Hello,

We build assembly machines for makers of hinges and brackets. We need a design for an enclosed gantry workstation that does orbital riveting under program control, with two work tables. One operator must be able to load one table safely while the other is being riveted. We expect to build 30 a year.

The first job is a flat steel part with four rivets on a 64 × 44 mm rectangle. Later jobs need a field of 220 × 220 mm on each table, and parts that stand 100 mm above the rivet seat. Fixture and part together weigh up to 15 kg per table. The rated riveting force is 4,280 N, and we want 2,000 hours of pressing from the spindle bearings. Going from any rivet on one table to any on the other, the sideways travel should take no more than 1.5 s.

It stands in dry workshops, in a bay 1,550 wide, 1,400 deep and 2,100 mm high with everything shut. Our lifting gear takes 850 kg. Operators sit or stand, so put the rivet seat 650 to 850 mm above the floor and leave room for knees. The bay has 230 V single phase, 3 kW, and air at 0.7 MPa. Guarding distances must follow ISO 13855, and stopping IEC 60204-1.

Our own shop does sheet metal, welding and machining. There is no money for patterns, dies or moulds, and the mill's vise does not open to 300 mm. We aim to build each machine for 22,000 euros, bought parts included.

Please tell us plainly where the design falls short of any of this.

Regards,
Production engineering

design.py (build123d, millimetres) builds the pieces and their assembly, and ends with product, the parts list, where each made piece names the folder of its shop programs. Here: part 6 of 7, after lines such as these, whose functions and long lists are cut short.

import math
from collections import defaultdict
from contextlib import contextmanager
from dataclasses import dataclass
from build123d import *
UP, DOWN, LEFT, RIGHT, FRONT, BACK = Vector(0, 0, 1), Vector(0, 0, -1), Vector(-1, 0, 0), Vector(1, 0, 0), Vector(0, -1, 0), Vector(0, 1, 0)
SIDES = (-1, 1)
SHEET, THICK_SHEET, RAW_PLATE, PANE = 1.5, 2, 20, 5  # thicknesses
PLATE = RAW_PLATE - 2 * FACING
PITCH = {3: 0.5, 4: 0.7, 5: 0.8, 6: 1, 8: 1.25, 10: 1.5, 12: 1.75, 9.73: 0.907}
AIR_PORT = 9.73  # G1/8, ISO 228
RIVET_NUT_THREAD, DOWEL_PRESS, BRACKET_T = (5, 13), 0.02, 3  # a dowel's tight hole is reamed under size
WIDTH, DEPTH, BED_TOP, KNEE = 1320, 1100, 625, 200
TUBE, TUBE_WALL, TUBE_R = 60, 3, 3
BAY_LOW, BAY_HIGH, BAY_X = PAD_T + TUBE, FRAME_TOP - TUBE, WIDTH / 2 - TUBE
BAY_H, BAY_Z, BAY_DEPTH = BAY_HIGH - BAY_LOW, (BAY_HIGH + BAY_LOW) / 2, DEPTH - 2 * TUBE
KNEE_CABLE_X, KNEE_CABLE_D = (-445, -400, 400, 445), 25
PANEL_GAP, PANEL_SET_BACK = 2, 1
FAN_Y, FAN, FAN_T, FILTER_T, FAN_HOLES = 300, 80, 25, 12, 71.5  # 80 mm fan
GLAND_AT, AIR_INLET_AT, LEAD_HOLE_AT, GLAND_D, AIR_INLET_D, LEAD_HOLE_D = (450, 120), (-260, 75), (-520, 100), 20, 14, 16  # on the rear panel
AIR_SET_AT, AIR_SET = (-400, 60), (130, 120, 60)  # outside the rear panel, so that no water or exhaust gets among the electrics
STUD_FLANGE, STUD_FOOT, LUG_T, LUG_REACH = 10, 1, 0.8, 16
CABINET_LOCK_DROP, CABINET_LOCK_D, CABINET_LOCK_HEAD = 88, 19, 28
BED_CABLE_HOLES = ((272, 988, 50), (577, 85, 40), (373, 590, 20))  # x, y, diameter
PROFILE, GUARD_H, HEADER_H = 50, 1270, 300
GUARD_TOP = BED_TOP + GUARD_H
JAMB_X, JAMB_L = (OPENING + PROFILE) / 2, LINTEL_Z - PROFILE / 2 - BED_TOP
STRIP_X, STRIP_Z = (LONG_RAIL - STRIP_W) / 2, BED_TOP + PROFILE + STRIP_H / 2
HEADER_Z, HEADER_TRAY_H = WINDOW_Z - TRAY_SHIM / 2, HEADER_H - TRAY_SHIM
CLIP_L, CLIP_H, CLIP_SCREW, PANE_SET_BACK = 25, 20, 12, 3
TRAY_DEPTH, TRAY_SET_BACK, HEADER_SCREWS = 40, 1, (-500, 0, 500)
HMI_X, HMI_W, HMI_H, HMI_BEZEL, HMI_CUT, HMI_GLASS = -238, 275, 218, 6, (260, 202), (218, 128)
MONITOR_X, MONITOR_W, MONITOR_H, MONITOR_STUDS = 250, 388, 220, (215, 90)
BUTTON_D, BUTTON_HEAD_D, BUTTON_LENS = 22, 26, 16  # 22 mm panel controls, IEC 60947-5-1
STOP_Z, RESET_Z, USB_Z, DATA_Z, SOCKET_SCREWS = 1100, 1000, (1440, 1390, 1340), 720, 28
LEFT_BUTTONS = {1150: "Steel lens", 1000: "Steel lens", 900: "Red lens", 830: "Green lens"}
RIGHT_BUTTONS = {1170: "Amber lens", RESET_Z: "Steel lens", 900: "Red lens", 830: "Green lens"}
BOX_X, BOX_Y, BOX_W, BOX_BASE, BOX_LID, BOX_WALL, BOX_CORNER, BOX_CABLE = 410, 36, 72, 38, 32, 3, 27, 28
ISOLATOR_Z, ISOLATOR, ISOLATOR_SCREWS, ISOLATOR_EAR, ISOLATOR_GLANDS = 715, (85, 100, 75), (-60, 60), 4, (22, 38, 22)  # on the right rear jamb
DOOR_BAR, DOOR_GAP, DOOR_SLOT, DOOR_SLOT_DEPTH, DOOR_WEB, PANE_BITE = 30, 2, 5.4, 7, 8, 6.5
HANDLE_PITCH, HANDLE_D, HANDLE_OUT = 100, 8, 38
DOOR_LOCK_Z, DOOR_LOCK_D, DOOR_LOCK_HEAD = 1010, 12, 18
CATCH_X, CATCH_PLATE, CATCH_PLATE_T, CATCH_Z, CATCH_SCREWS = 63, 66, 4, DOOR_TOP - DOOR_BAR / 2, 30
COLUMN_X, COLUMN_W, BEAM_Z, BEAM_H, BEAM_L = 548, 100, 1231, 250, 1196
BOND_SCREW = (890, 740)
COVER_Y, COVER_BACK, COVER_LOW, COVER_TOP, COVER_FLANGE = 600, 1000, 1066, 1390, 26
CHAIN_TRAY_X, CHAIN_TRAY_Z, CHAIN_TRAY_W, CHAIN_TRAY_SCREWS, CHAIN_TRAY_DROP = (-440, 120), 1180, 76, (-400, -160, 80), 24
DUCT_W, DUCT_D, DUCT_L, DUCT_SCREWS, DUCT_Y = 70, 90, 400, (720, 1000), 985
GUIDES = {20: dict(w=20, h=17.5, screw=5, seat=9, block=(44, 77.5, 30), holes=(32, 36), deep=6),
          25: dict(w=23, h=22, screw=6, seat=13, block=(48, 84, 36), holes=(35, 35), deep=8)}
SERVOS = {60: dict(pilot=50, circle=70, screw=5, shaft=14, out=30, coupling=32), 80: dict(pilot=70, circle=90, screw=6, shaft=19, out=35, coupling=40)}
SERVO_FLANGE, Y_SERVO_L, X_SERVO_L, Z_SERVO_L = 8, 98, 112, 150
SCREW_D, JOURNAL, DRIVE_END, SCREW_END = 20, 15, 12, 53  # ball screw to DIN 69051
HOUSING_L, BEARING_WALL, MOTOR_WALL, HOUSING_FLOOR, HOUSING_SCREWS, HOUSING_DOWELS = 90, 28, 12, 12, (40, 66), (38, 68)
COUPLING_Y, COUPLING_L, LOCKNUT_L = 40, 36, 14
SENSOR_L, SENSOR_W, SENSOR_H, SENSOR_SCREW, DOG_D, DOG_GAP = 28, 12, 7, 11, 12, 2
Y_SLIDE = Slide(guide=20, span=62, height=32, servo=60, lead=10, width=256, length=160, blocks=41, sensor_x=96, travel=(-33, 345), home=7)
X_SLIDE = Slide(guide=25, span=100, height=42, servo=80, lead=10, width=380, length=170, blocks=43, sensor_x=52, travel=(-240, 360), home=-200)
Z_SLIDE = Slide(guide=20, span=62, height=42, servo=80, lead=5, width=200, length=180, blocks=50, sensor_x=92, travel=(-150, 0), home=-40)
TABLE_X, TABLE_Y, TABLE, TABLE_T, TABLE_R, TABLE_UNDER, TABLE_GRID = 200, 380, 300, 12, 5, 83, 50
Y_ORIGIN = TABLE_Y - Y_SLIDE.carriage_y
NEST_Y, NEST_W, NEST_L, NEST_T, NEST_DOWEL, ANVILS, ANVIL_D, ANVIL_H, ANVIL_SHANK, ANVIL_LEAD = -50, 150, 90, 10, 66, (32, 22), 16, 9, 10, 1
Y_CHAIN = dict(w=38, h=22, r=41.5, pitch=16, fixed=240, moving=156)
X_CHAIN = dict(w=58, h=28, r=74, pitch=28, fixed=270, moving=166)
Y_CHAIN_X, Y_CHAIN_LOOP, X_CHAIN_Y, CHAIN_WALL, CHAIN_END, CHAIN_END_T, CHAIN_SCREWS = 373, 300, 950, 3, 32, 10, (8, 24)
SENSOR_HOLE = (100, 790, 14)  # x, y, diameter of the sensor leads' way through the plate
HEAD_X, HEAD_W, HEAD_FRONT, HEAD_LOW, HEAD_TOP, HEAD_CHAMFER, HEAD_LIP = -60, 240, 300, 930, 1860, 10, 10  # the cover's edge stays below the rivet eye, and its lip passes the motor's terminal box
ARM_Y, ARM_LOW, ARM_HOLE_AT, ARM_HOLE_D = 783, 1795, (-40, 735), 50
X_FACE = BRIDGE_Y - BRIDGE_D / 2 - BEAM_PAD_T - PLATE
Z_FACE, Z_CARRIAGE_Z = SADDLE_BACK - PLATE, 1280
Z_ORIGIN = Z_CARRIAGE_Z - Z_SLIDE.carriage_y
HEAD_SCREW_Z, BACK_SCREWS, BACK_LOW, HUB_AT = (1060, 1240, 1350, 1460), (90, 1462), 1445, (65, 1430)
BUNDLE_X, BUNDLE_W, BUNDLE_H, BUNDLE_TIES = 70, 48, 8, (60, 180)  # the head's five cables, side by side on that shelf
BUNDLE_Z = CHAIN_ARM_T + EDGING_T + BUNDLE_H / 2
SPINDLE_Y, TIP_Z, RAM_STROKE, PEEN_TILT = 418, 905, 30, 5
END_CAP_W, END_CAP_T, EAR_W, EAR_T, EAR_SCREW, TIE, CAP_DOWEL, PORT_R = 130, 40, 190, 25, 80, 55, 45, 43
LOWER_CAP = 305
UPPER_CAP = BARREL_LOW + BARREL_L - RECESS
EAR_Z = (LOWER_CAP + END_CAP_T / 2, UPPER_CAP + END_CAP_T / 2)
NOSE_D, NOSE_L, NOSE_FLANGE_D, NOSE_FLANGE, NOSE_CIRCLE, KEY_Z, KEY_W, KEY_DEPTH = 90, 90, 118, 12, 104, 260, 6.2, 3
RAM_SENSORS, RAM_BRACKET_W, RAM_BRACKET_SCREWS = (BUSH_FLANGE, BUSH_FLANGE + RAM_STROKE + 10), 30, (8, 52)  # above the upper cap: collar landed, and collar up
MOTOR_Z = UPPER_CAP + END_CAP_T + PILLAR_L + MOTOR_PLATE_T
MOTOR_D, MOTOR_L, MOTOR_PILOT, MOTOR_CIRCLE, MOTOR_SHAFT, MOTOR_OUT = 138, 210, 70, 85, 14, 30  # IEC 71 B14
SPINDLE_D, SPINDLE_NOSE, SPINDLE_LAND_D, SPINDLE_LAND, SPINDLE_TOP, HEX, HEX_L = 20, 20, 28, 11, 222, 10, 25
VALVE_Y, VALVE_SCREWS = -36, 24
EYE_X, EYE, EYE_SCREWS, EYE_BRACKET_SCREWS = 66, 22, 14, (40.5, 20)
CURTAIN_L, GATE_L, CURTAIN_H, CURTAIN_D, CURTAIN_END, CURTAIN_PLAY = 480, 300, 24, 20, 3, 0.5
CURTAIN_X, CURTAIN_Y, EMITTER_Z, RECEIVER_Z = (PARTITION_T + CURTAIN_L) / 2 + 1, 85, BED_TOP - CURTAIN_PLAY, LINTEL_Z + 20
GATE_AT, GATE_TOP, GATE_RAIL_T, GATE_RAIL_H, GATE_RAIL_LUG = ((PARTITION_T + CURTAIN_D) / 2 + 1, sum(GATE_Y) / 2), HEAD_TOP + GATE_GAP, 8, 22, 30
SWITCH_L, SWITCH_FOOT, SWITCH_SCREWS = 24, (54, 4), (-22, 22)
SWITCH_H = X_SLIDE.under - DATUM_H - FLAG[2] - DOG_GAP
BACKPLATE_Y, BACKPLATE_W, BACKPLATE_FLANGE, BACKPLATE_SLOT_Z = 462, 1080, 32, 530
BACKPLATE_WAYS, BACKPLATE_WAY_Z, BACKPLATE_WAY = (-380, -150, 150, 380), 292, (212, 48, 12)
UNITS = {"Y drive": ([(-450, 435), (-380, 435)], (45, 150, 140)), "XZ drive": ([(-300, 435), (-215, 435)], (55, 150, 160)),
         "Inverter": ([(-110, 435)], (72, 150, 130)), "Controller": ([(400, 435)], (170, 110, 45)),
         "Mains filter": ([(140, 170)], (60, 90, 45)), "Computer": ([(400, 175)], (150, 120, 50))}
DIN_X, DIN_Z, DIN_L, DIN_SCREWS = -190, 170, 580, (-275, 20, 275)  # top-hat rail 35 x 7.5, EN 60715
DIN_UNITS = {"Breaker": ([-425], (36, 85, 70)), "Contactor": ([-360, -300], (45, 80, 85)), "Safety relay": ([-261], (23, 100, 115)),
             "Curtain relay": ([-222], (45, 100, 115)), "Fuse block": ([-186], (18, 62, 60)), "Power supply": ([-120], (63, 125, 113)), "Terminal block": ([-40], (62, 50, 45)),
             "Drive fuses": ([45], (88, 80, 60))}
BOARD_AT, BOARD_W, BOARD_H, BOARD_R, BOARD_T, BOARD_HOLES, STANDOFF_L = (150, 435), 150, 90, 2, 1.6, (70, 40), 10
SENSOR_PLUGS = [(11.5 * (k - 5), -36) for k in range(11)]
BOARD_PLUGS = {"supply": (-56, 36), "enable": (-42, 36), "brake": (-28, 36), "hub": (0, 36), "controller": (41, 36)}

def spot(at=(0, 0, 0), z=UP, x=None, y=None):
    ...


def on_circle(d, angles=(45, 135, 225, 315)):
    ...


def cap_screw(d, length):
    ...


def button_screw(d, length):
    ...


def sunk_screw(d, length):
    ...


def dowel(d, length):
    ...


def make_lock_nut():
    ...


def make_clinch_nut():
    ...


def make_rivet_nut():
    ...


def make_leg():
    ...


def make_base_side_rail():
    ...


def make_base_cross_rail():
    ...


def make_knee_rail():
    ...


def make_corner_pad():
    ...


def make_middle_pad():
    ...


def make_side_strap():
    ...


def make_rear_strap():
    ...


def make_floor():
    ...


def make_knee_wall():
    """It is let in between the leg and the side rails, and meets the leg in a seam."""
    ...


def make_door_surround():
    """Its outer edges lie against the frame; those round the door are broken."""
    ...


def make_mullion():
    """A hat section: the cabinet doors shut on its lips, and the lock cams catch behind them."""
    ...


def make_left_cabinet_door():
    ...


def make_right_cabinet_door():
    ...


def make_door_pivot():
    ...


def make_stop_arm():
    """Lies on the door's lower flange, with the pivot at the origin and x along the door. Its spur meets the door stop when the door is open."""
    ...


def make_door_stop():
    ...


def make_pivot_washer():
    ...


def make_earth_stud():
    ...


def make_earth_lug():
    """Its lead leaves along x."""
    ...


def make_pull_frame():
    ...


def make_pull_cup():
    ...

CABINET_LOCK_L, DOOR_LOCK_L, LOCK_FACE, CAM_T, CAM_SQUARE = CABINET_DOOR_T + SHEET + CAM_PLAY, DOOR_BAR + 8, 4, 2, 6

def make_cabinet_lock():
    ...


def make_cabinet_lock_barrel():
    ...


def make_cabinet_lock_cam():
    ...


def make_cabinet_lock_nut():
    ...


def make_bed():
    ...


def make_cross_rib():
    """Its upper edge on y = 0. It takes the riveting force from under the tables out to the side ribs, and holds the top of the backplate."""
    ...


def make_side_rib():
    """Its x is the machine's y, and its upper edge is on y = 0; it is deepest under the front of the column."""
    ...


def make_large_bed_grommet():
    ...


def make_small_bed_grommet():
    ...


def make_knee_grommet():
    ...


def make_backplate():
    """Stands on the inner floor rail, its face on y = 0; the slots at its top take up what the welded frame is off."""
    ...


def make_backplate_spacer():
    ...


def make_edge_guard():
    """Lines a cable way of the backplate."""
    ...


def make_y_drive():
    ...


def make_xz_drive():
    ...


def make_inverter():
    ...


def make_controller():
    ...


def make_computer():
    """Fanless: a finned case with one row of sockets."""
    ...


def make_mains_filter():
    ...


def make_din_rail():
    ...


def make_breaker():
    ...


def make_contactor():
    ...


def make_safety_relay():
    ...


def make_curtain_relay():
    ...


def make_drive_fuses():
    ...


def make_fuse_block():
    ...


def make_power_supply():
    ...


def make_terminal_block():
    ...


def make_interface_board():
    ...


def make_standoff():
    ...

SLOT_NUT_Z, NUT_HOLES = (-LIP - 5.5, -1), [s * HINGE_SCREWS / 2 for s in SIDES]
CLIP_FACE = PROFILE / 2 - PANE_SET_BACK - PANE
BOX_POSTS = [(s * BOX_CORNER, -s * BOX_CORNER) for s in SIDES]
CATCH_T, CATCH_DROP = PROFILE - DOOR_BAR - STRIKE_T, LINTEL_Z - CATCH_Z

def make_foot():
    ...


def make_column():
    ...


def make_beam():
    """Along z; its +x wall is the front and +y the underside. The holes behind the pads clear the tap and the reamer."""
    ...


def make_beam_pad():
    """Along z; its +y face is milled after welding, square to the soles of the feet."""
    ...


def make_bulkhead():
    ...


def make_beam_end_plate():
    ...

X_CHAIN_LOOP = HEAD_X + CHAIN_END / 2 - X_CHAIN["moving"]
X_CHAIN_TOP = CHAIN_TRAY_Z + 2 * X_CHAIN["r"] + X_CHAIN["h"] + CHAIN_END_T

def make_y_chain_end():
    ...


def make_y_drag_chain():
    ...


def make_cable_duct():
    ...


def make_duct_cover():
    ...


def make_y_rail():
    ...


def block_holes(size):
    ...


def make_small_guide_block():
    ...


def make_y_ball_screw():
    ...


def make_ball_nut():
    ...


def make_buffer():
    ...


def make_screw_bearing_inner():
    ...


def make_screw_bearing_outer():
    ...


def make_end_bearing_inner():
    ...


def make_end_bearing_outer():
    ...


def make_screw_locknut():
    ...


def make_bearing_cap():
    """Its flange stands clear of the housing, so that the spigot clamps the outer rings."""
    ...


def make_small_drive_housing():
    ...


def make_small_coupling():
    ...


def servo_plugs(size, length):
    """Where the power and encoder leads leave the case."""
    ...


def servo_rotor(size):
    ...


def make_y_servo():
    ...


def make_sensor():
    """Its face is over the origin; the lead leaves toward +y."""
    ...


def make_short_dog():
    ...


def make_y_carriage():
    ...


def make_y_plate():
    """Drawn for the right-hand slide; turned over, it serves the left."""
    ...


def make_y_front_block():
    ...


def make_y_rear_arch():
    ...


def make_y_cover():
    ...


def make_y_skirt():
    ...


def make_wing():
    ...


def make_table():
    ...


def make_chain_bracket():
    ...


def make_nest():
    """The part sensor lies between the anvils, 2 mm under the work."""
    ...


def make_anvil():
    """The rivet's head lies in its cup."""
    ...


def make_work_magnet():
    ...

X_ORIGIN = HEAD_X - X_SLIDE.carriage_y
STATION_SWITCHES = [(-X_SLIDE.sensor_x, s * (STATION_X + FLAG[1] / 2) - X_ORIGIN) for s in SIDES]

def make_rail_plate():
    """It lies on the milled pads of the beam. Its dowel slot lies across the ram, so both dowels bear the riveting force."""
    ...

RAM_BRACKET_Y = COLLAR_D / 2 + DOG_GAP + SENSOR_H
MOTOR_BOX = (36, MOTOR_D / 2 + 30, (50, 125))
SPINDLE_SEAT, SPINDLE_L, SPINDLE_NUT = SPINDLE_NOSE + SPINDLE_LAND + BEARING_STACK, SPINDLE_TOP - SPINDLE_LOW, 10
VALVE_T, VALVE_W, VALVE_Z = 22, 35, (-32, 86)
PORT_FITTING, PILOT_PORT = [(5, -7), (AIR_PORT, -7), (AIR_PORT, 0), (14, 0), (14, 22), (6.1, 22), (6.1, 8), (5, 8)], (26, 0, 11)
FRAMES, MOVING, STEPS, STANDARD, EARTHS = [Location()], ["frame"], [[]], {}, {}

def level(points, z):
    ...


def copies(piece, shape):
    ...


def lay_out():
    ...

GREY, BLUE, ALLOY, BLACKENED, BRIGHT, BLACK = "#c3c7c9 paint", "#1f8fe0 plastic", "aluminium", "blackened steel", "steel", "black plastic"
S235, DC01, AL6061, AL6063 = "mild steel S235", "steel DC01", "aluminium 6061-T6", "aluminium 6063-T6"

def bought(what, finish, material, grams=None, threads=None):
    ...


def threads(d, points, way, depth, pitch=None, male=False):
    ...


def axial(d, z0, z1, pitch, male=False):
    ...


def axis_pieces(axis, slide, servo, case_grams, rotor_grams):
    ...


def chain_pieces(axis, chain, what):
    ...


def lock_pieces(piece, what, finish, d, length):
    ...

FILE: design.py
def bought_pieces():
    bolt, button, panel_thread = "barrel bolt 8 mm with friction spring", "illuminated push button 22 mm, 24 V, 2 NO 2 NC", axial(BUTTON_D, 0, 10, 1, True)
    stop, hmi, monitor, hinge = "emergency stop button 22 mm, 2 NC, 24 V", "10-inch touch panel 24 V 8 W", "17-inch open-frame touch monitor 24 V 20 W", "butt hinge 64 mm for slotted profile"
    catch, pull, motor = "RFID-coded safety door switch 24 V, two safe outputs, with 40 N magnetic catch", "snap-in recessed pull 55 x 112", "induction motor IEC 71 B14, 230 V three-phase 370 W 1400 rpm, with thermal switch"
    socket_holes, race = [(s * SOCKET_SCREWS / 2, 0, SHEET) for s in SIDES], "bearing steel 100Cr6"
    return {
        **axis_pieces("Y", Y_SLIDE, "AC servo motor 60 frame 230 V 400 W 1.27 N m 3000 rpm, 17-bit encoder", 1000, 300),
        **axis_pieces("X", X_SLIDE, "AC servo motor 80 frame 230 V 750 W 2.39 N m 3000 rpm, 17-bit safety encoder", 1900, 600),
        **axis_pieces("Z", Z_SLIDE, "AC servo motor 80 frame 230 V 750 W 2.39 N m 3000 rpm, 17-bit encoder, 24 V brake 5 N m", 2700, 600),
        **{f"{size} guide block": bought(f"ball guide block {g}", BRIGHT, race, threads=threads(GUIDES[g]["screw"], level(block_holes(g), GUIDES[g]["block"][2]), DOWN, GUIDES[g]["deep"])) for size, g in (("Small", 20), ("Large", 25))},
        **{f"{size} coupling": bought(f"clamp-type double-disc coupling 12 x {SERVOS[s]['shaft']}", ALLOY, AL6061) for size, s in (("Small", 60), ("Large", 80))},
        **{f"Thrust bearing {part}": bought("ball screw support bearing 760202, 15 x 35 x 11, 60 degrees, sealed", BRIGHT, race) for part in ("inner", "outer")},
        **{f"End bearing {part}": {"bought": "BEARING 6002"} for part in ("inner", "outer")},
        **{f"{where} bearing {part}": bought("angular-contact ball bearing 7304 B, 20 x 52 x 15, sealed and greased for life", BRIGHT, race) for where in ("Spindle", "Peen") for part in ("inner", "outer")},
        **{f"Steady bearing {part}": {"bought": "BEARING 6001"} for part in ("inner", "outer")},
        "Screw locknut": bought("self-locking bearing nut M15 x 1", BLACKENED, "steel C45", threads=axial(JOURNAL, 0, LOCKNUT_L, 1)),
        "Spindle locknut": bought("self-locking bearing nut M20 x 1", BLACKENED, "steel C45", threads=axial(SPINDLE_D, 0, SPINDLE_NUT, 1)),
        "Buffer": bought("urethane stop washer 25 x 36 x 8", "#d9a441 plastic", "TPU"),
        "Sensor": bought("flat inductive proximity sensor 24 V PNP, 4 mm", BLACK, "PBT-GF30", 15),
        "Sensor hub": bought("sensor junction box, 8 x M8, 24 V", BLACK, "PBT-GF30", 60),
        **chain_pieces("X", X_CHAIN, "drag chain 22 x 52, radius 75, with end brackets"), **chain_pieces("Y", Y_CHAIN, "drag chain 16 x 32, radius 40, with end brackets"),
        "Cable tie": bought("cable tie 200 x 4.8", BLACK, "PA6") | {"flexible": True},
        "Cable duct": bought("wiring duct 70 x 90", "grey plastic", "PVC"), "Duct cover": bought("snap-on cover for 70 mm wiring duct", "grey plastic", "PVC"),
        **{piece: bought(what, "black rubber", "rubber EPDM") for piece, what in (
            ("Large bed grommet", "grommet 50 for 20 mm plate"), ("Small bed grommet", "grommet 40 for 20 mm plate"), ("Knee grommet", "grommet 25 for 3 mm wall"),
            ("Arm grommet", "grommet 50 for 1.5 mm sheet"), ("Panel grommet", "grommet 16 for 1.5 mm sheet"), ("Edge guard", "edge protection strip for 2 mm sheet"),
            ("Shelf edging", "clip-on edge protection strip for 3 mm sheet"))},
        "Clinch nut": {"bought": "CLINCH M4"}, "Lock nut": {"bought": "ISO10511 M4"}, "Pivot washer": bought("nylon washer 10.2 x 14 x 1", "white plastic", "PA6"),
        "Rivet nut": bought("blind rivet nut M6, flat head", "zinc steel", "cold-heading steel C10C", threads=axial(6, -RIVET_NUT_THREAD[1], -RIVET_NUT_THREAD[0], PITCH[6])),
        "Earth stud": bought("earthing weld stud M4 x 10, large flange", "copper", S235, threads=axial(4, STUD_FOOT, 10, PITCH[4], True)), "Earth lug": bought("ring terminal M4, 2.5 mm2", "nickel", "copper"),
        "Collar screw": bought("brass-tipped set screw M5 x 10", BLACKENED, "steel C45", threads=axial(5, -10, 0, PITCH[5], True)),
        "Spindle motor": bought(motor, "#3b5b8c paint", "aluminium A380", 4700, threads(6, level(on_circle(MOTOR_CIRCLE), 0), UP, 11)), "Spindle motor rotor": bought(motor, BRIGHT, "steel C45", 1700),
        "Rod seal": {"bought": "ORING 63x3"}, "Tail seal": {"bought": "ORING 30x3"}, "Piston seal": {"bought": "ORING 94x3"}, "Barrel seal": {"bought": "ORING 107x2"},
        "Lip seal": bought("radial lip seal 28 x 40 x 7, NBR", "black rubber", "rubber NBR"), "Wiper": bought("press-in rod wiper 63 x 71 x 5, NBR", "black rubber", "rubber NBR"),
        "Grease nipple": bought("grease nipple M6 x 1, DIN 71412 A", "zinc steel", S235, threads=axial(6, -5.5, 0, PITCH[6], True)),
        "Peen ring": {"bought": "ORING 11.5x2"}, "Circlip": bought("circlip for bore 52 x 2, DIN 472", BLACKENED, "spring steel") | {"flexible": True}, "Sensor nut": {"bought": "ISO4032 M3"},
        "Work magnet": bought("countersunk pot magnet 25 x 8, NdFeB, 190 N", "nickel", S235),
        "Ram valve": bought("5/2 solenoid valve G1/8, 24 V 3 W, with silencers", ALLOY, AL6061, 220),
        "Flow control": bought("flow control valve G1/8 for 6 mm tube", "nickel", "brass C360", threads=axial(AIR_PORT, -7, 0, PITCH[AIR_PORT], True)),
        "Check valve": bought("pilot-operated check valve with flow control, G1/8 for 6 mm tube", "nickel", "brass C360", threads=axial(AIR_PORT, -7, 0, PITCH[AIR_PORT], True)),
        "Rivet eye": bought("photoelectric rivet sensor 24 V", BLACK, "ABS", 20, threads(3, [(0, s * EYE_SCREWS / 2, 0) for s in SIDES], DOWN, 8)),
        "Y drive": bought("servo drive 230 V 400 W, 2.8 A, 8.4 A peak, safe torque off", BLACK, "PC-ABS V0", 800), "XZ drive": bought("servo drive 230 V 750 W, 5.5 A, 16.5 A peak, safe torque off and safely limited speed", BLACK, "PC-ABS V0", 1100),
        "Inverter": bought("frequency inverter 230 V 400 W, 2.5 A, safe torque off", BLACK, "PC-ABS V0", 1000), "Controller": bought("four-axis motion controller 24 V 10 W, 32 in 16 out", "grey plastic", "PC-ABS V0", 600),
        "Mains filter": bought("mains filter 230 V 16 A", "zinc steel", DC01, 350), "Air set": bought("air service set G1/4 with filter-regulator, monitored two-channel dump valve 24 V and pressure switch", ALLOY, AL6061, 900),
        "Computer": bought("fanless box PC 24 V 25 W, HDMI, 4 USB, RS-232, Ethernet", "black paint", AL6061, 1100), "Backplate spacer": bought("spacer 6.6 x 15 x 6", "zinc steel", S235),
        "DIN rail": bought("top-hat rail 35 x 7.5, EN 60715", "zinc steel", DC01), "Breaker": bought("circuit breaker 2-pole 230 V C16", "white plastic", "PA6 V0", 220),
        "Contactor": bought("contactor 230 V 18 A, coil 24 V", "grey plastic", "PA6 V0", 480), "Safety relay": bought("two-channel safety relay 24 V with monitored reset, instant and 0.2 s off-delayed contacts", "yellow plastic", "PA6 V0", 200),
        "Curtain relay": bought("configurable safety relay 24 V, PL e, 16 safe inputs, 8 safe outputs with off-delay, 2 safe contacts, 4 signal outputs, monitored resets", "yellow plastic", "PA6 V0", 320), "Fuse block": bought("fuse terminals 24 V, three fuses 4 A", "grey plastic", "PA6 V0", 50),
        "Drive fuses": bought("five fuse holders 10 x 38, 230 V, three fuses 6 A and two 10 A", "white plastic", "PA6 V0", 280),
        **{f"{piece} {part}": bought(f"safety light curtain 24 V, type 4, 14 mm resolution, {length} mm field, no blind zone, coded beams, IP67, {part}", ALLOY, AL6063, grams)
           for piece, length, grams in (("Curtain", CURTAIN_L, 350), ("Gate curtain", GATE_L, 220)) for part in ("emitter", "receiver")},
        "Station switch": bought("inductive safety switch 24 V, two safe outputs, PL d, range 4 mm", "yellow plastic", "PBT-GF30", 30),
        "Partition sleeve": bought("flanged compression limiter for M5, 8 x 10", "zinc steel", S235),
        "Power supply": bought("power supply 230 V to 24 V 10 A, 240 W", ALLOY, AL6061, 1000), "Terminal block": bought("terminal row 10 x 4 mm2 with earth terminals", "grey plastic", "PA6 V0", 120),
        "Standoff": {"bought": f"STANDOFF M3x{STANDOFF_L}"}, "Monitor stud": {"bought": "STUD M4x10"}, "Monitor nut": {"bought": "ISO4032 M4"},
        "Fan": bought("fan 80 x 25, 24 V 2 W", BLACK, "PBT-GF30", 80), "Air filter": bought("fan filter 80 mm", BLACK, "ABS", 25),
        "Isolator": bought("enclosed rotary isolator 230 V 25 A, lockable, with two cable glands", "grey plastic", "PC V0", 380), "Mains gland": bought("cable gland M20 x 1.5", BLACK, "PA6", threads=axial(GLAND_D, 0, 10, 1.5, True)),
        "Gland nut": bought("gland locknut M20 x 1.5", BLACK, "PA6", threads=axial(GLAND_D, 0, 6, 1.5)),
        "Air inlet": bought("bulkhead push-in union M14 x 1 for 6 mm tube", "nickel", "brass C360", threads=axial(AIR_INLET_D, 0, 14, 1, True)),
        "Air inlet nut": bought("bulkhead nut M14 x 1", "nickel", "brass C360", threads=axial(AIR_INLET_D, 0, 4, 1)),
        "Panel nut": bought("panel nut M22 x 1", "nickel", "brass C360", threads=axial(BUTTON_D, 0, 3, 1)),
        "Push button": bought(button, "stainless steel", "stainless steel 304", 30, panel_thread),
        **{f"{colour} lens": bought(button, finish, "PC") for colour, finish in (("Steel", "stainless steel"), ("Red", "red plastic"), ("Green", "#119a4a plastic"), ("Amber", "#e0a030 plastic"))},
        "Stop button": bought(stop, "chrome", "zinc", 50, panel_thread), "Stop mushroom": bought(stop, "#b01820 plastic", "PC"),
        "USB socket": bought("panel USB socket 5 V", BLACK, "PVC", threads=threads(3, socket_holes, UP, 8)), "Data socket": bought("panel data socket, 9 pins", "#28408c plastic", "PVC", threads=threads(3, socket_holes, UP, 8)),
        "Button box": bought("one-hole button box, base", BLACK, "ABS", threads=threads(4, level(BOX_POSTS, BOX_BASE), DOWN, 14)), "Button box lid": bought("one-hole button box, lid", "#e6e2cf plastic", "ABS"),
        "Touch panel": bought(hmi, "#141a33 plastic", "PC-ABS V0", 1000), "Touch glass": bought(hmi, "#1f4fc0 paint", "glass"), "Screen clamp": bought("panel mounting clip", "zinc steel", S235),
        "Monitor": bought(monitor, "black paint", DC01, 3000), "Monitor glass": bought(monitor, "#1b78b8 paint", "glass"),
        "Pull frame": bought(pull, "chrome", "ABS"), "Pull cup": bought(pull, BLACK, "ABS"),
        **lock_pieces("Cabinet lock", "quarter-turn cam lock M19", "black paint", CABINET_LOCK_D, CABINET_LOCK_L), **lock_pieces("Door lock", "key cam lock M12 with two keys", "chrome", DOOR_LOCK_D, DOOR_LOCK_L),
        "Cabinet lock nut": bought("lock nut M19 x 1", "zinc steel", S235, threads=axial(CABINET_LOCK_D, 0, 4, 1)), "Door lock nut": {"bought": "ISO4035 M12x1"},
        "Slot nut": bought("slot nut 10, M5", "zinc steel", S235, threads=threads(5, [(0, 0, SLOT_NUT_Z[1])], DOWN, SLOT_NUT_Z[1] - SLOT_NUT_Z[0])),
        "Double slot nut": bought("double slot nut 10, 2 x M5", "zinc steel", S235, threads=threads(5, [(0, y, SLOT_NUT_Z[1]) for y in NUT_HOLES], DOWN, SLOT_NUT_Z[1] - SLOT_NUT_Z[0])),
        "Pane clip": bought("panel mounting block for slot 10, M5", ALLOY, "aluminium A380", threads=threads(5, [(CLIP_FACE, 0, CLIP_SCREW)], LEFT, 12)),
        "Hinge frame leaf": bought(hinge, "nickel", "zinc"), "Hinge door leaf": bought(hinge, "nickel", "zinc"),
        "Bow handle": bought("bow handle 100 mm, M5", "stainless steel", "stainless steel 304", threads=threads(5, [(s * HANDLE_PITCH / 2, 0, 0) for s in SIDES], UP, 12)),
        "Door catch": bought(catch, ALLOY, "zinc", 70, threads(4, [(s * CATCH_SCREWS / 2, 0, 0) for s in SIDES], UP, 10)), "Strike plate": bought("RFID-coded actuator with pole plate, for the door switch", "grey plastic", "PBT-GF30", 25),
        "Door bolt": bought(bolt, "nickel", "zinc"), "Door bolt pin": bought(bolt, "stainless steel", "stainless steel 304"),
        "Door bumper": bought("twin door bumper for slot 10, M5", ALLOY, "aluminium A380", threads=threads(5, [(0, 0, DOOR_GAP - 0.5)], DOWN, DOOR_GAP - 0.5 - SLOT_NUT_Z[0])),
        "Tray shim": bought("washer 5.3 x 15 x 1.2, DIN 9021", "zinc steel", S235), "Roof washer": bought("large washer M8, ISO 7093", "zinc steel", S235),
        **{piece: {"bought": standard} for piece, standard in STANDARD.items()},
    }


# Cables and tubes
POWER, SIGNAL, LEAD, AIR, EARTH = "black rubber", "grey rubber", "dark grey rubber", "blue plastic", "yellow plastic"
BEND, FRONT_LANE, KNEE_LANE, LOW_LANE = 3.1, 262, BAY_HIGH + TUBE / 2, 255


def cable(d, finish, *route):
    """Runs through corners (x, y, z) or (x, y, z, radius). A body's name puts the corners after it on that body."""
    body, corners = "frame", []
    for item in route:
        if isinstance(item, str):
            body = item
        else:
            corners.append((body, Vector(*tuple(item)[:3]), (*item, BEND * d)[3]))
    ways = [(b[1] - a[1]).normalized() for a, b in zip(corners, corners[1:])]
    through = [(*corners[0][:2], ways[0])]
    for (body, at, radius), before, after in zip(corners[1:], ways, ways[1:]):
        reach = max(1, radius * math.tan(math.radians(before.get_angle(after)) / 2))
        through += [(body, at - before * reach, before), (body, at + after * reach, after)]
    through.append((*corners[-1][:2], ways[-1]))
    return {"d": d, "finish": finish, "through": [[body, [round(v, 1) for v in at], [round(v, 3) for v in way]] for body, at, way in through]}


def socket_of(name, k=0, u=0, v=0):
    """A point on the front of a unit in the cabinet."""
    if name in DIN_UNITS:
        return DIN_UNITS[name][0][k] + u, BACKPLATE_Y - DIN_UNITS[name][1][2], DIN_Z + v
    (x, z), depth = UNITS[name][0][k], UNITS[name][1][2]
    return x + u, BACKPLATE_Y - depth - (0 if name == "Mains filter" else 10), z + v


def plug_of(at):
    return BOARD_AT[0] + at[0], BACKPLATE_Y + THICK_SHEET - STANDOFF_L - BOARD_T - 2, BOARD_AT[1] + at[1]


def link(d, finish, a, b, z=LOW_LANE):
    """Between two sockets, by the lane at height z unless one lies above the other."""
    lane = [(p[0], FRONT_LANE, z) for p in (a, b) if abs(a[0] - b[0]) >= 2 * BEND * d]
    return cable(d, finish, a, (a[0], FRONT_LANE, a[2]), *lane, (b[0], FRONT_LANE, b[2]), b)


def to_rear(start, x, y, lane=0):
    """From a socket through the backplate, to under the bed at x, y."""
    ahead, z = start[1] - 35, BACKPLATE_WAY_Z + lane
    return start, (start[0], ahead, start[2]), (start[0], ahead, z), (start[0], y, z), (x, y, z)


def to_knee(side, x, y, hole, end):
    """From under the bed at x, y through the knee rail to a socket."""
    return (x, y, KNEE_LANE), (side * hole, KNEE - 30, KNEE_LANE), (side * hole, KNEE + TUBE + 20, KNEE_LANE), (end[0], KNEE + TUBE + 20, KNEE_LANE), (end[0], KNEE + TUBE + 20, end[2]), end


DRIVE_UNITS = (("Y drive", 0), ("Y drive", 1), ("XZ drive", 0), ("XZ drive", 1), ("Inverter", 0))
MAINS_IN, MOTOR_OUT_AT, BRAKE_IN, CONTROL_IN, TORQUE_OFF_IN, ENCODER_IN = (-10, 10), (-10, -40), (-10, -26), (10, 10), (10, -4), (10, -40)
TRUNK, BRANCH, PC_SOCKETS = 10, 8, -35  # 3 x 2.5 mm2 and 3 x 1.5 mm2


def mains_cables():
    (x, z), (apart, out, length) = GLAND_AT, ISOLATOR_GLANDS
    y, low, loop, inside = DEPTH + out, ISOLATOR_Z - ISOLATOR[1] / 2 - length, DEPTH + 65, DEPTH - 80
    runs = [cable(TRUNK, POWER, (JAMB_X + apart, y + 70, TRUNK / 2), (JAMB_X + apart, y, TRUNK / 2), (JAMB_X + apart, y, low)),
            cable(TRUNK, POWER, *to_rear(socket_of("Breaker", 0, -8, 15), x, inside), (x, inside, BAY_Z + z), (x, loop, BAY_Z + z), (x, loop, low - 120), (JAMB_X - apart, y, low - 50), (JAMB_X - apart, y, low)),
            link(TRUNK, POWER, socket_of("Breaker", 0, 8, 15), socket_of("Mains filter", 0, -15, 20)),
            link(TRUNK, POWER, socket_of("Mains filter", 0, 15, 20), socket_of("Contactor", 0, -10, 15), LOW_LANE + 11),
            link(TRUNK, POWER, socket_of("Contactor", 0, 0, -15), socket_of("Contactor", 1, 5, -15), 90),
            link(TRUNK, POWER, socket_of("Contactor", 1, -10, 15), socket_of("Drive fuses", 0, -36, 15), LOW_LANE + 22),
            link(BRANCH, POWER, socket_of("Mains filter", 0, 15, -20), socket_of("Power supply", 0, 20, -25), 90)]
    return runs + [link(BRANCH, POWER, socket_of("Drive fuses", 0, 14 * k - 20, 15), socket_of(*unit, *MAINS_IN), 325 + 9 * k) for k, unit in enumerate(DRIVE_UNITS)]


def air_cables():
    """Outside the rear panel: the supply hose, the tube to the bulkhead, and the leads of the dump valve and the pressure switch."""
    (x, z), half, face = AIR_SET_AT, AIR_SET[0] / 2, DEPTH - PANEL_SET_BACK
    y, port, (hole_x, hole_z) = face + AIR_SET[2] / 2 + 2, BAY_Z + AIR_INLET_AT[1], (LEAD_HOLE_AT[0], BAY_Z + LEAD_HOLE_AT[1])
    runs = [cable(8, AIR, (x - half - 90, y + 70, 4), (x - half - 90, y, 4), (x - half - 90, y, port), (x - half, y, port)),
            cable(6, AIR, (x + half, y, port), (x + half + 30, y, port), (x + half + 30, y + 44, port), (AIR_INLET_AT[0], y + 44, port), (AIR_INLET_AT[0], face + 22, port))]
    for t, socket, (u, v) in zip(SIDES, (socket_of("Curtain relay", 0, 6, -22), socket_of("Controller", 0, 70, 0)), ((half - 15, 58), (15 - half, 35))):
        lane, over = hole_x + 2.5 * t, BAY_Z + z + 88 - 3 * t
        runs.append(cable(4, LEAD, *to_rear(socket, lane, face - 45, 8 * t), (lane, face - 45, hole_z), (lane, y, hole_z), (lane, y, over), (x + u, y, over), (x + u, y, BAY_Z + z + v)))
    return runs

def cabinet_cables():
    runs = [link(5, LEAD, socket_of("Power supply", 0, -10, -25), socket_of("Fuse block", 0, 0, -12), 112),
            link(4, LEAD, socket_of("Fuse block", 0, 6, 12), socket_of("Controller", 0, -70, -40), LOW_LANE - 10),
            link(4, LEAD, socket_of("Fuse block", 0, 6, 6), socket_of("Computer", 0, -60, PC_SOCKETS), LOW_LANE - 15),
            link(4, LEAD, socket_of("Fuse block", 0, 0, 12), plug_of(BOARD_PLUGS["supply"]), LOW_LANE - 20),
            link(4, LEAD, socket_of("Fuse block", 0, -6, 12), socket_of("Safety relay", 0, 5, 20), LOW_LANE - 25),
            link(4, LEAD, socket_of("Safety relay", 0, 5, 10), socket_of("Curtain relay", 0, 5, 10), LOW_LANE - 40),
            link(4, LEAD, socket_of("Safety relay", 0, -5, 10), socket_of("Controller", 0, 40, 0), LOW_LANE + 32),
            link(4, LEAD, socket_of("Curtain relay", 0, -5, 10), socket_of("Controller", 0, 50, 0), LOW_LANE + 37),
            link(4, LEAD, socket_of("Curtain relay", 0, 0, 15), plug_of(BOARD_PLUGS["enable"]), LOW_LANE + 42),
            link(4, LEAD, plug_of(BOARD_PLUGS["brake"]), socket_of("XZ drive", 1, *BRAKE_IN), LOW_LANE + 47),
            link(6, SIGNAL, socket_of("Controller", 0, -70, 40), plug_of(BOARD_PLUGS["controller"]), BAY_HIGH - 25),
            link(5, SIGNAL, socket_of("Controller", 0, 62, -40), socket_of("Computer", 0, 62, PC_SOCKETS))]
    runs += [link(4, LEAD, socket_of("Safety relay", 0, -5, -20 + 8 * k), socket_of("Contactor", k, 14, -15), 120 + 5 * k) for k in range(2)]
    for k, unit in enumerate(DRIVE_UNITS):
        runs += [link(4, LEAD, socket_of("Curtain relay", 0, 4 * k - 8, 22), socket_of(*unit, *TORQUE_OFF_IN), 372 + 5 * k),
                 link(5, SIGNAL, socket_of("Controller", 0, 14 * k - 50, 40), socket_of(*unit, *CONTROL_IN), BAY_HIGH - 32 + 5 * k)]
    for k, s in enumerate(SIDES):
        for n, finish in enumerate(("red plastic", BLACK)):
            y, x, end = DEPTH / 2 + s * FAN_Y + 2.5 * n, FAN_T / 2 + PANEL_SET_BACK + SHEET - WIDTH / 2, socket_of("Fuse block", 0, 7 * k + 3 * n - 5, -4)
            lane = DEPTH / 2 - FAN_Y + 5 * k + 2.5 * n
            runs.append(cable(2, finish, (x, y, BAY_Z - FAN / 2), (x, y, 130), (-570, y, 130), (-570, y, 88), *[(-570, lane, 88)] * k, (end[0], lane, 88), (end[0], lane, end[2]), end))
    return runs


def earth_leads():
    """From the earth terminals to the cord's core, the frame, and each panel and door of the cabinet."""
    terminals, lane = [socket_of("Terminal block", 0, u, -8) for u in (-28, -22, -16, -4, 20, 4, 12)], 300
    core, frame, rear = Vector(GLAND_AT[0] + 3, DEPTH - PANEL_SET_BACK - 10, BAY_Z + GLAND_AT[1]), EARTHS["frame"], EARTHS["rear panel"]
    runs = [cable(4, EARTH, *to_rear(terminals[0], core.X + 30, core.Y - 75), (core.X + 30, core.Y - 75, core.Z), (core.X, core.Y - 75, core.Z), core),
            cable(4, EARTH, *to_rear(terminals[1], frame.X, frame.Y + 40), (frame.X, frame.Y + 40, frame.Z), frame),
            cable(4, EARTH, *to_rear(terminals[2], rear.X, rear.Y - 120), (rear.X, rear.Y - 120, rear.Z - 40), rear + DOWN * 40, rear)]
    for k, (s, door) in enumerate(zip(SIDES, ("left cabinet door", "right cabinet door"))):
        for lug, end, body, z in ((EARTHS["side panel", s], terminals[3 + k], "frame", 124), (EARTHS[door], terminals[5 + k], door, 132)):
            way = [(s * 540, lug.Y, z)] if body == "frame" else [(lug.X, lug.Y + 45, z)]
            runs.append(cable(4, EARTH, body, lug, (lug.X, lug.Y, z), *way, "frame", (way[0][0], lane, z), (end[0], lane, z), (end[0], lane, end[2]), end))
    return runs


def sensor_lead(slide, frame, side, k):
    """From a sensor into the lane beside the row."""
    x, y = side * slide.sensor_x, slide.sensor_ys[k] + SENSOR_L - SENSOR_W / 2
    lane, z = x + side * 9, 2 + 3 * (2 - k)
    return [(frame * Pos(p)).position for p in ((x, y, SENSOR_H / 2), (x, y + 5, SENSOR_H / 2), (lane, y + 20, z))]


def table_cables(k, side):
    body, floor, frame = ("left", "right")[k] + " table", BED_TOP + PLATE, Pos(side * TABLE_X, Y_ORIGIN, BED_TOP + PLATE)
    runs, drop = [], side * (BED_CABLE_HOLES[0][0] - 2)
    for (x, _, along), d, finish, at, lane in zip(servo_plugs(Y_SLIDE.servo, Y_SERVO_L), (7, 6), (POWER, SIGNAL), (MOTOR_OUT_AT, ENCODER_IN), (-12, 12)):
        y, z = Y_ORIGIN + HOUSING_L + along, floor + Y_SLIDE.height
        runs.append(cable(d, finish, *to_rear(socket_of("Y drive", k, *at), drop, y, lane), (drop, y, z), (side * (TABLE_X + x), y, z)))
    for n in range(3):
        lead, x, y = sensor_lead(Y_SLIDE, frame, side, n), side * (TABLE_X + SENSOR_HOLE[0] + 4), SENSOR_HOLE[1] + 4 - 2.5 * n
        runs.append(cable(2.5, LEAD, *to_rear(plug_of(SENSOR_PLUGS[4 * k + n]), x, y, 4 * n), (x, y, lead[2].Z), *lead[::-1]))
    x, (r, h), top = side * Y_CHAIN_X, (Y_CHAIN["r"], Y_CHAIN["h"]), floor + TABLE_UNDER + TABLE_T + SENSOR_H / 2
    low, beside, turn = floor + h / 2, side * (TABLE_X + NEST_W / 2 + 20), Y_CHAIN_LOOP + Y_CHAIN["moving"] + 30
    sensor = Vector(side * (TABLE_X + SENSOR_L - SENSOR_W / 2), TABLE_Y + NEST_Y, top + NEST_T)
    runs.append(cable(3, LEAD, *to_rear(plug_of(SENSOR_PLUGS[4 * k + 3]), x, BED_CABLE_HOLES[2][1], -6), (x, BED_CABLE_HOLES[2][1], low), (x, Y_CHAIN_LOOP - r, low, r - 1), (x, Y_CHAIN_LOOP - r, top, r - 1),
                      body, (x, turn, top), (beside, turn, top), (beside, sensor.Y + 50, top), (beside, sensor.Y, sensor.Z), sensor))
    return runs


# The bundle rises through the gap in the beam's cover and loops into the arm of the head cover.
SHELF_RAMP, RISER_Y, ARM_Z = 25, 722, (ARM_LOW + HEAD_TOP) / 2
HEAD_LOOP = [(HEAD_X + 70, RISER_Y, 1455, 40), (HEAD_X - 105, 690, 1465, 90), (HEAD_X - 215, 727, 1560, 80), (HEAD_X + ARM_HOLE_AT[0], ARM_HOLE_AT[1], 1700, 80)]


def to_head(start, k):
    """From a socket or the rear panel up the duct, through the X chain, over the chain arm's shelf and round the loop, as the k-th of five."""
    x, y, lane, r = COLUMN_X + 14 * (k % 3 - 1), DUCT_Y + 10 * (k // 3) - 3, X_CHAIN_Y + 10 * (k - 2), X_CHAIN["r"]
    low, riser, (u, v) = CHAIN_TRAY_Z + X_CHAIN["h"] / 2, HEAD_X + BUNDLE_X - 10 * (k - 2), on_circle(14, [72 * k])[0]
    shelf = X_CHAIN_TOP + BUNDLE_Z
    feed = to_rear(start, x, y, 8 * k - 16) if start[1] < BACKPLATE_Y else (start, (start[0], DEPTH - 50, start[2]), (x, DEPTH - 50, start[2]), (x, y, start[2]))
    return (*feed, (x, y, low), (CHAIN_TRAY_X[1], lane, low), (X_CHAIN_LOOP - r, lane, low, r - 1), (X_CHAIN_LOOP - r, lane, low + 2 * r, r - 1), "saddle",
            (riser - SHELF_RAMP, lane, low + 2 * r), (riser, lane, shelf), (riser, RISER_Y, shelf),
            *[(px + u, py + v, pz + u, radius) for px, py, pz, radius in HEAD_LOOP], (HEAD_X + ARM_HOLE_AT[0] + u, ARM_HOLE_AT[1] + v, ARM_Z + u))


def bridge_cables():
    x_frame, z_frame = spot((X_ORIGIN, X_FACE, BEAM_Z), FRONT, DOWN), spot((HEAD_X, Z_FACE, Z_ORIGIN), FRONT, RIGHT)
    runs, under, past = [], COVER_LOW + 18, COLUMN_X - COLUMN_W / 2 - 20
    for k, ((out, _, along), d, finish, at) in enumerate(zip(servo_plugs(X_SLIDE.servo, X_SERVO_L), (7, 6), (POWER, SIGNAL), (MOTOR_OUT_AT, ENCODER_IN))):
        x, y, plug_x, plug_y, z = COLUMN_X + 14 * k - 7, DUCT_Y - 12, X_ORIGIN + HOUSING_L + along, X_FACE - X_SLIDE.height, under + 8 * k
        runs.append(cable(d, finish, *to_rear(socket_of("XZ drive", 0, *at), x, y, 8 * k), (x, y, z), (past, y, z), (past, plug_y, z), (plug_x, plug_y, z), (plug_x, plug_y, BEAM_Z - out)))
    for n in range(3):
        lead, x, y, z = sensor_lead(X_SLIDE, x_frame, 1, n), COLUMN_X + 4 * n - 4, DUCT_Y - 17, under - 8
        runs.append(cable(2.5, LEAD, *to_rear(plug_of(SENSOR_PLUGS[8 + n]), x, y, 4 * n), (x, y, z), (past - 8 - 3 * n, y, z), (past - 8 - 3 * n, lead[2].Y, z), (past - 8 - 3 * n, lead[2].Y, lead[2].Z), *lead[::-1]))
        lead, z = sensor_lead(Z_SLIDE, z_frame, 1, n), HUB_AT[1] - 18 + 6 * n
        runs.append(cable(2.5, LEAD, "saddle", *lead, (lead[2].X, Z_FACE - 12, z), (HEAD_X + HUB_AT[0] + 13, Z_FACE - 12, z)))
    for n, (u, v) in enumerate(STATION_SWITCHES):
        lead = [(x_frame * Pos(u - out, v + SWITCH_L / 2 + along, rise)).position for out, along, rise in ((0, 0, SWITCH_H / 2), (0, 20, SWITCH_H / 2), (11, 50, 3 + 5 * n))]
        x, y, lane, over = COLUMN_X + 7 + 5 * n, DUCT_Y + 4, past - 8 - 5 * n, BEAM_Z + BEAM_H / 2 + 12
        runs.append(cable(4, LEAD, *to_rear(socket_of("Curtain relay", 0, 18, 10 + 8 * n), x, y, 5 * n), (x, y, over), (lane, y, over), (lane, X_FACE - 12, over), (lane, X_FACE - 12, lead[2].Z), *lead[::-1]))
    bond, x = (COLUMN_X - COLUMN_W / 2 - 3, *BOND_SCREW), COLUMN_X - 20
    runs.append(cable(3, EARTH, *to_rear(socket_of("Terminal block", 0, -10, -8), x, DUCT_Y), (x, DUCT_Y, BED_TOP + 25), (past, DUCT_Y, BED_TOP + 25), (past, bond[1], BED_TOP + 25), (past, *bond[1:]), bond))
    for k, ((out, _, along), d, finish, at) in enumerate(zip(servo_plugs(Z_SLIDE.servo, Z_SERVO_L), (8, 6), (POWER, SIGNAL), (MOTOR_OUT_AT, ENCODER_IN))):
        x, y, z = HEAD_X + out + 36 - 12 * k, Z_FACE - Z_SLIDE.height, Z_ORIGIN + HOUSING_L + along
        runs.append(cable(d, finish, *to_head(socket_of("XZ drive", 1, *at), k), (x, y, ARM_Z), (x, y, z), (HEAD_X + out, y, z)))
    hub, left, right, box = (HEAD_X + HUB_AT[0], Z_FACE - 12), HEAD_X - 95, HEAD_X + 106, (HEAD_X - MOTOR_BOX[0], SPINDLE_Y - 80, TIP_Z + MOTOR_Z + 85)
    valve, port = Vector(HEAD_X + END_CAP_W / 2 + VALVE_T, SPINDLE_Y + VALVE_Y, TIP_Z + EAR_Z[1]), HEAD_X + END_CAP_W / 2 + 10
    # The air tube hangs in one loop with the spindle's cable, high over the lip of the head cover, and crosses under the terminal box.
    beside, hang, across = left + 10, (1400, 60), TIP_Z + MOTOR_Z + MOTOR_BOX[2][0] - 10
    runs += [cable(7, SIGNAL, *to_head(plug_of(BOARD_PLUGS["hub"]), 2), (*hub, ARM_Z), (*hub, HUB_AT[1] + 22)),
             cable(8, POWER, *to_head(socket_of("Inverter", 0, *MOTOR_OUT_AT), 3), (left, hub[1], ARM_Z), (left, hub[1], *hang), "head", (left, box[1], *hang), (left, *box[1:]), box),
             cable(6, AIR, *to_head((AIR_INLET_AT[0], DEPTH - 15, BAY_Z + AIR_INLET_AT[1]), 4), (beside, hub[1], ARM_Z), (beside, hub[1], *hang), "head", (beside, box[1], *hang),
                   (beside, box[1], across), (right, box[1], across), (right, valve.Y - 10, across - 60), (right, valve.Y - 10, valve.Z), valve + FRONT * 10),
             cable(25, "#6f7377 plastic", "saddle", (HEAD_LOOP[0][0] - 45, RISER_Y - 8, HEAD_LOOP[0][2] + 3), *HEAD_LOOP[1:], (HEAD_X + ARM_HOLE_AT[0], ARM_HOLE_AT[1], ARM_LOW + 8))]
    for z, dz in zip(EAR_Z, (-24, 24)):
        runs.append(cable(6, AIR, "head", valve + UP * dz, (right + 4, valve.Y, valve.Z + dz), (right + 4, SPINDLE_Y, TIP_Z + z), (port, SPINDLE_Y, TIP_Z + z)))
    pilot = Vector(HEAD_X + END_CAP_W / 2 + PILOT_PORT[2], SPINDLE_Y + PILOT_PORT[0] - 8, TIP_Z + EAR_Z[0])
    runs.append(cable(4, AIR, "head", pilot, pilot + BACK * 24, pilot + BACK * 24 + UP * 55, (pilot.X, valve.Y + 45, pilot.Z + 55), (pilot.X, valve.Y + VALVE_W / 2, pilot.Z + 80)))
    eye = Vector(HEAD_X + EYE_X + EYE / 2, SPINDLE_Y, TIP_Z + LOWER_CAP - NOSE_L - EYE / 2)
    ram = [Vector(HEAD_X + SENSOR_W / 2, SPINDLE_Y + RAM_BRACKET_Y - SENSOR_H / 2, TIP_Z + UPPER_CAP + END_CAP_T + z + SENSOR_L - SENSOR_W) for z in RAM_SENSORS]
    for k, start in enumerate((eye, valve + UP * (VALVE_Z[1] - 12) + LEFT, *ram)):
        y, z = SPINDLE_Y + 18 + 5 * k, HUB_AT[1] + 6 * k
        runs.append(cable(3, LEAD, "head", start, (right - 6, start.Y, start.Z), (right - 6, y, start.Z + 40), (right - 6, y, 1600, 24), "saddle", (right - 6, y + 50, 1600, 24), (right - 6, y + 50, z + 40), (right - 6, hub[1], z), (hub[0] + 13, hub[1], z)))
    return runs


def guard_cables():
    runs, (hole_x, hole_y, _), (narrow, wide) = [], BED_CABLE_HOLES[1], KNEE_CABLE_X[-2:]
    for at, deep, d, lane, end in ((HMI_X, 36, 6, -hole_x, socket_of("Controller", 0, -40, -40)), (MONITOR_X, SHEET + 34, 7, hole_x, socket_of("Computer", 0, 45, PC_SOCKETS)),
                                   (MONITOR_X + 60, SHEET + 34, 4, hole_x + 7, socket_of("Fuse block", 0, 6, 0))):
        runs.append(cable(d, SIGNAL, (at, TRAY_SET_BACK + deep, HEADER_Z), (at, hole_y + 10, HEADER_Z), (lane, hole_y + 10, HEADER_Z), *to_knee(math.copysign(1, lane), lane, hole_y + 10, wide - 6, end)))
    for k, (s, buttons) in enumerate(zip(SIDES, (LEFT_BUTTONS, RIGHT_BUTTONS))):
        x = s * hole_x
        leads = [(z, 30, socket_of("Safety relay", 0, 0, -10) if (s, z) == (1, RESET_Z) else socket_of("Controller", 0, 30 * k + 7 * n - 60, 0)) for n, z in enumerate(buttons)]
        leads += [(z, 26, socket_of("Computer", 0, 18 * n - 35, PC_SOCKETS)) for n, z in enumerate((*USB_Z, DATA_Z)) if s > 0]
        for n, (z, deep, end) in enumerate(leads):
            lane, y = x + 4 * (n % 4) - 6, hole_y - 10 + 4 * (n // 4)
            runs.append(cable(3, LEAD, (s * STRIP_X, TRAY_SET_BACK + deep, z), (lane, y, z), *to_knee(s, lane, y, wide + 3 * (n % 3), end)))
        for t, end in zip(SIDES, (socket_of("Curtain relay", 0, 5 * s, -14), socket_of("Controller", 0, 15 + 7 * s, 0))):
            box = (s * BOX_X + 1.6 * t, BOX_Y + BOX_CABLE)
            runs.append(cable(3, LEAD, (box[0], BOX_Y + 9, BED_TOP + BOX_BASE + 6), (*box, BED_TOP + BOX_BASE + 6), *to_knee(s, *box, narrow + 1.6 * t, end)))
        beside, tip, z = (x - s * 8, CURTAIN_Y), s * (CURTAIN_X + CURTAIN_L / 2), RECEIVER_Z + CURTAIN_H / 2
        runs += [cable(5, LEAD, (tip, CURTAIN_Y, z), (*beside, z), *to_knee(s, *beside, narrow - 6, socket_of("Curtain relay", 0, 5 * s, 0))),
                 cable(4, LEAD, (s * CURTAIN_X, CURTAIN_Y, EMITTER_Z - CURTAIN_H), (s * CURTAIN_X, CURTAIN_Y, KNEE_LANE), *to_knee(s, s * (narrow - 3), CURTAIN_Y, narrow - 3, socket_of("Curtain relay", 0, 12 * s, 0)))]
        side_x, z, reach, gap, rear = s * (WIDTH / 2 - PROFILE + CATCH_T / 2), CATCH_Z + 6, CATCH_X + 24, CATCH_X - 24, DEPTH - PROFILE
        runs += [cable(4, LEAD, (side_x, DEPTH / 2 - reach, z), (side_x, hole_y + 3, z), (x + s * 12, hole_y + 3, z), *to_knee(s, x + s * 12, hole_y + 3, narrow + 6, socket_of("Safety relay", 0, 5 * s, 0))),
                 cable(4, LEAD, (side_x, DEPTH / 2 - gap, z), (side_x, DEPTH / 2 + gap, z)),
                 cable(4, LEAD, (side_x, DEPTH / 2 + reach, z), (side_x, rear - 6, z), (s * (reach + 50), rear - 6, z), (s * (reach + 15), rear + CATCH_T / 2, z), (s * reach, rear + CATCH_T / 2, z))]
    return runs + [cable(4, LEAD, (-gap, rear + CATCH_T / 2, z), (gap, rear + CATCH_T / 2, z)),
                   cable(5, LEAD, (STRIP_X, TRAY_SET_BACK + 36, STOP_Z), (hole_x, hole_y + 1, STOP_Z), *to_knee(1, hole_x, hole_y + 1, narrow, socket_of("Safety relay", 0, -5, 20)))]


def gate_cables():
    """The emitter's lead lies on the bed and drops behind the right slide; the receiver's goes down behind the right strip."""
    (x, y), (drop_x, drop_y, _), (hole_x, hole_y, _) = GATE_AT, *BED_CABLE_HOLES[:2]
    low, high, front, rear, under = BED_TOP + CURTAIN_H / 2 + 2, GATE_TOP + CURTAIN_H / 2, y - GATE_L / 2, y + GATE_L / 2, GUARD_TOP - PROFILE - 6
    drop, lane = (drop_x - 12, drop_y - 10), (hole_x + 2, hole_y - 3)
    return [cable(4, LEAD, *to_rear(socket_of("Curtain relay", 0, 18, -10), *drop, -8), (*drop, BED_TOP + 9), (x, drop[1], BED_TOP + 3), (x, rear + 70, BED_TOP + 3), (x, rear + 30, low), (x, rear, low)),
            cable(4, LEAD, (x, front, high), (x, front - 25, high), (x, front - 25, under), (x, lane[1], under), (*lane, under), *to_knee(1, *lane, KNEE_CABLE_X[-2] + 3, socket_of("Curtain relay", 0, 18, 0)))]


def cables():
    return mains_cables() + air_cables() + cabinet_cables() + earth_leads() + table_cables(0, -1) + table_cables(1, 1) + bridge_cables() + guard_cables() + gate_cables()


if __name__ == "__main__":
    lay_out()
    assembly = Compound(children=[
        *copies("Base side rail", make_base_side_rail()),  # Base side rail
        *copies("Leg", make_leg()),  # Leg
        *copies("Corner pad", make_corner_pad()),  # Corner pad
        *copies("Middle pad", make_middle_pad()),  # Middle pad
        *copies("Side strap", make_side_strap()),  # Side strap
        *copies("Knee wall", make_knee_wall()),  # Knee wall
        *copies("Base cross rail", make_base_cross_rail()),  # Base cross rail
        *copies("Knee rail", make_knee_rail()),  # Knee rail
        *copies("Door surround", make_door_surround()),  # Door surround
        *copies("Mullion", make_mullion()),  # Mullion
        *copies("Door stop", make_door_stop()),  # Door stop
        *copies("Floor", make_floor()),  # Floor
        *copies("Rear strap", make_rear_strap()),  # Rear strap
        *copies("Earth stud", make_earth_stud()),  # Earth stud
        *copies("Earth lug", make_earth_lug()),  # Earth lug
        *copies("Lock nut", make_lock_nut()),  # Lock nut
        *copies("Rivet nut", make_rivet_nut()),  # Rivet nut
        *copies("Knee grommet", make_knee_grommet()),  # Knee grommet
        *copies("Backplate", make_backplate()),  # Backplate
        *copies("Clinch nut", make_clinch_nut()),  # Clinch nut
        *copies("Edge guard", make_edge_guard()),  # Edge guard
        *copies("Standoff", make_standoff()),  # Standoff
        *copies("Interface board", make_interface_board()),  # Interface board
        *copies("Cap screw M3x6", cap_screw(3, 6)),  # Cap screw M3x6
        *copies("Y drive", make_y_drive()),  # Y drive
        *copies("XZ drive", make_xz_drive()),  # XZ drive
        *copies("Inverter", make_inverter()),  # Inverter
        *copies("Controller", make_controller()),  # Controller
        *copies("Mains filter", make_mains_filter()),  # Mains filter
        *copies("Computer", make_computer()),  # Computer
        *copies("Cap screw M4x8", cap_screw(4, 8)),  # Cap screw M4x8
        *copies("DIN rail", make_din_rail()),  # DIN rail
        *copies("Cap screw M4x6", cap_screw(4, 6)),  # Cap screw M4x6
        *copies("Breaker", make_breaker()),  # Breaker
        *copies("Contactor", make_contactor()),  # Contactor
        *copies("Safety relay", make_safety_relay()),  # Safety relay
        *copies("Curtain relay", make_curtain_relay()),  # Curtain relay
        *copies("Fuse block", make_fuse_block()),  # Fuse block
        *copies("Power supply", make_power_supply()),  # Power supply
        *copies("Terminal block", make_terminal_block()),  # Terminal block
        *copies("Drive fuses", make_drive_fuses()),  # Drive fuses
        *copies("Cap screw M6x16", cap_screw(6, 16)),  # Cap screw M6x16
        *copies("Bed", make_bed()),  # Bed
        *copies("Cross rib", make_cross_rib()),  # Cross rib
        *copies("Side rib", make_side_rib()),  # Side rib
        *copies("Backplate spacer", make_backplate_spacer()),  # Backplate spacer
        *copies("Large bed grommet", make_large_bed_grommet()),  # Large bed grommet
        *copies("Small bed grommet", make_small_bed_grommet()),  # Small bed grommet
        *copies("Cap screw M10x20", cap_screw(10, 20)),  # Cap screw M10x20
        *copies("Left cabinet door", make_left_cabinet_door()),  # Left cabinet door
        *copies("Stop arm", make_stop_arm()),  # Stop arm
        *copies("Pull frame", make_pull_frame()),  # Pull frame
        *copies("Pull cup", make_pull_cup()),  # Pull cup
        *copies("Cabinet lock", make_cabinet_lock()),  # Cabinet lock
        *copies("Cabinet lock barrel", make_cabinet_lock_barrel()),  # Cabinet lock barrel
        *copies("Cabinet lock nut", make_cabinet_lock_nut()),  # Cabinet lock nut
        *copies("Cabinet lock cam", make_cabinet_lock_cam()),  # Cabinet lock cam
        *copies("Button screw M4x8", button_screw(4, 8)),  # Button screw M4x8
        *copies("Door pivot", make_door_pivot()),  # Door pivot
        *copies("Cap screw M6x55", cap_screw(6, 55)),  # Cap screw M6x55
        *copies("Pivot washer", make_pivot_washer()),  # Pivot washer
        *copies("Dowel 8x20", dowel(8, 20)),  # Dowel 8x20
        *copies("Y plate", make_y_plate()),  # Y plate
        *copies("Cap screw M8x35", cap_screw(8, 35)),  # Cap screw M8x35
        *copies("Dowel 6x16", dowel(6, 16)),  # Dowel 6x16
        *copies("Y rail", make_y_rail()),  # Y rail
        *copies("Small guide block", make_small_guide_block()),  # Small guide block
        *copies("Dowel 6x24", dowel(6, 24)),  # Dowel 6x24
        *copies("Sensor", make_sensor()),  # Sensor
        *copies("Cap screw M3x10", cap_screw(3, 10)),  # Cap screw M3x10
        *copies("Y ball screw", make_y_ball_screw()),  # Y ball screw
        *copies("Y ball nut", make_ball_nut()),  # Y ball nut
        *copies("Y carriage", make_y_carriage()),  # Y carriage
        *copies("Cap screw M6x20", cap_screw(6, 20)),  # Cap screw M6x20
        *copies("Buffer", make_buffer()),  # Buffer
        *copies("Short dog", make_short_dog()),  # Short dog
        *copies("Cap screw M5x30", cap_screw(5, 30)),  # Cap screw M5x30
        *copies("Bearing cap", make_bearing_cap()),  # Bearing cap
        *copies("Thrust bearing inner", make_screw_bearing_inner()),  # Thrust bearing inner
        *copies("Thrust bearing outer", make_screw_bearing_outer()),  # Thrust bearing outer
        *copies("Small drive housing", make_small_drive_housing()),  # Small drive housing
        *copies("Cap screw M4x35", cap_screw(4, 35)),  # Cap screw M4x35
        *copies("Screw locknut", make_screw_locknut()),  # Screw locknut
        *copies("End bearing inner", make_end_bearing_inner()),  # End bearing inner
        *copies("End bearing outer", make_end_bearing_outer()),  # End bearing outer
        *copies("Y front block", make_y_front_block()),  # Y front block
        *copies("Cap screw M5x25", cap_screw(5, 25)),  # Cap screw M5x25
        *copies("Cap screw M6x25", cap_screw(6, 25)),  # Cap screw M6x25
        *copies("Cap screw M8x60", cap_screw(8, 60)),  # Cap screw M8x60
        *copies("Small coupling", make_small_coupling()),  # Small coupling
        *copies("Y servo", make_y_servo()),  # Y servo
        *copies("Y rotor", servo_rotor(60)),  # Y rotor
        *copies("Cap screw M5x16", cap_screw(5, 16)),  # Cap screw M5x16
        *copies("Y rear arch", make_y_rear_arch()),  # Y rear arch
        *copies("Y skirt", make_y_skirt()),  # Y skirt
        *copies("Y cover", make_y_cover()),  # Y cover
        *copies("Dowel 6x45", dowel(6, 45)),  # Dowel 6x45
        *copies("Wing", make_wing()),  # Wing
        *copies("Table", make_table()),  # Table
        *copies("Sunk screw M6x50", sunk_screw(6, 50)),  # Sunk screw M6x50
        *copies("Nest", make_nest()),  # Nest
        *copies("Anvil", make_anvil()),  # Anvil
        *copies("Work magnet", make_work_magnet()),  # Work magnet
        *copies("Sunk screw M5x16", sunk_screw(5, 16)),  # Sunk screw M5x16
        *copies("Sunk screw M8x20", sunk_screw(8, 20)),  # Sunk screw M8x20
        *copies("Y drag chain", make_y_drag_chain()),  # Y drag chain
        *copies("Y chain end", make_y_chain_end()),  # Y chain end
        *copies("Button screw M4x10", button_screw(4, 10)),  # Button screw M4x10
        *copies("Chain bracket", make_chain_bracket()),  # Chain bracket
        *copies("Button screw M4x12", button_screw(4, 12)),  # Button screw M4x12
        *copies("Right cabinet door", make_right_cabinet_door()),  # Right cabinet door
        *copies("Dowel 10x30", dowel(10, 30)),  # Dowel 10x30
        *copies("Beam", make_beam()),  # Beam
        *copies("Beam pad", make_beam_pad()),  # Beam pad
        *copies("Bulkhead", make_bulkhead()),  # Bulkhead
        *copies("Column", make_column()),  # Column
        *copies("Foot", make_foot()),  # Foot
        *copies("Beam end plate", make_beam_end_plate()),  # Beam end plate
        *copies("Cap screw M12x30", cap_screw(12, 30)),  # Cap screw M12x30
        *copies("Button screw M5x10", button_screw(5, 10)),  # Button screw M5x10
        *copies("Cable duct", make_cable_duct()),  # Cable duct
        *copies("Duct cover", make_duct_cover()),  # Duct cover
        *copies("Rail plate", make_rail_plate()),  # Rail plate
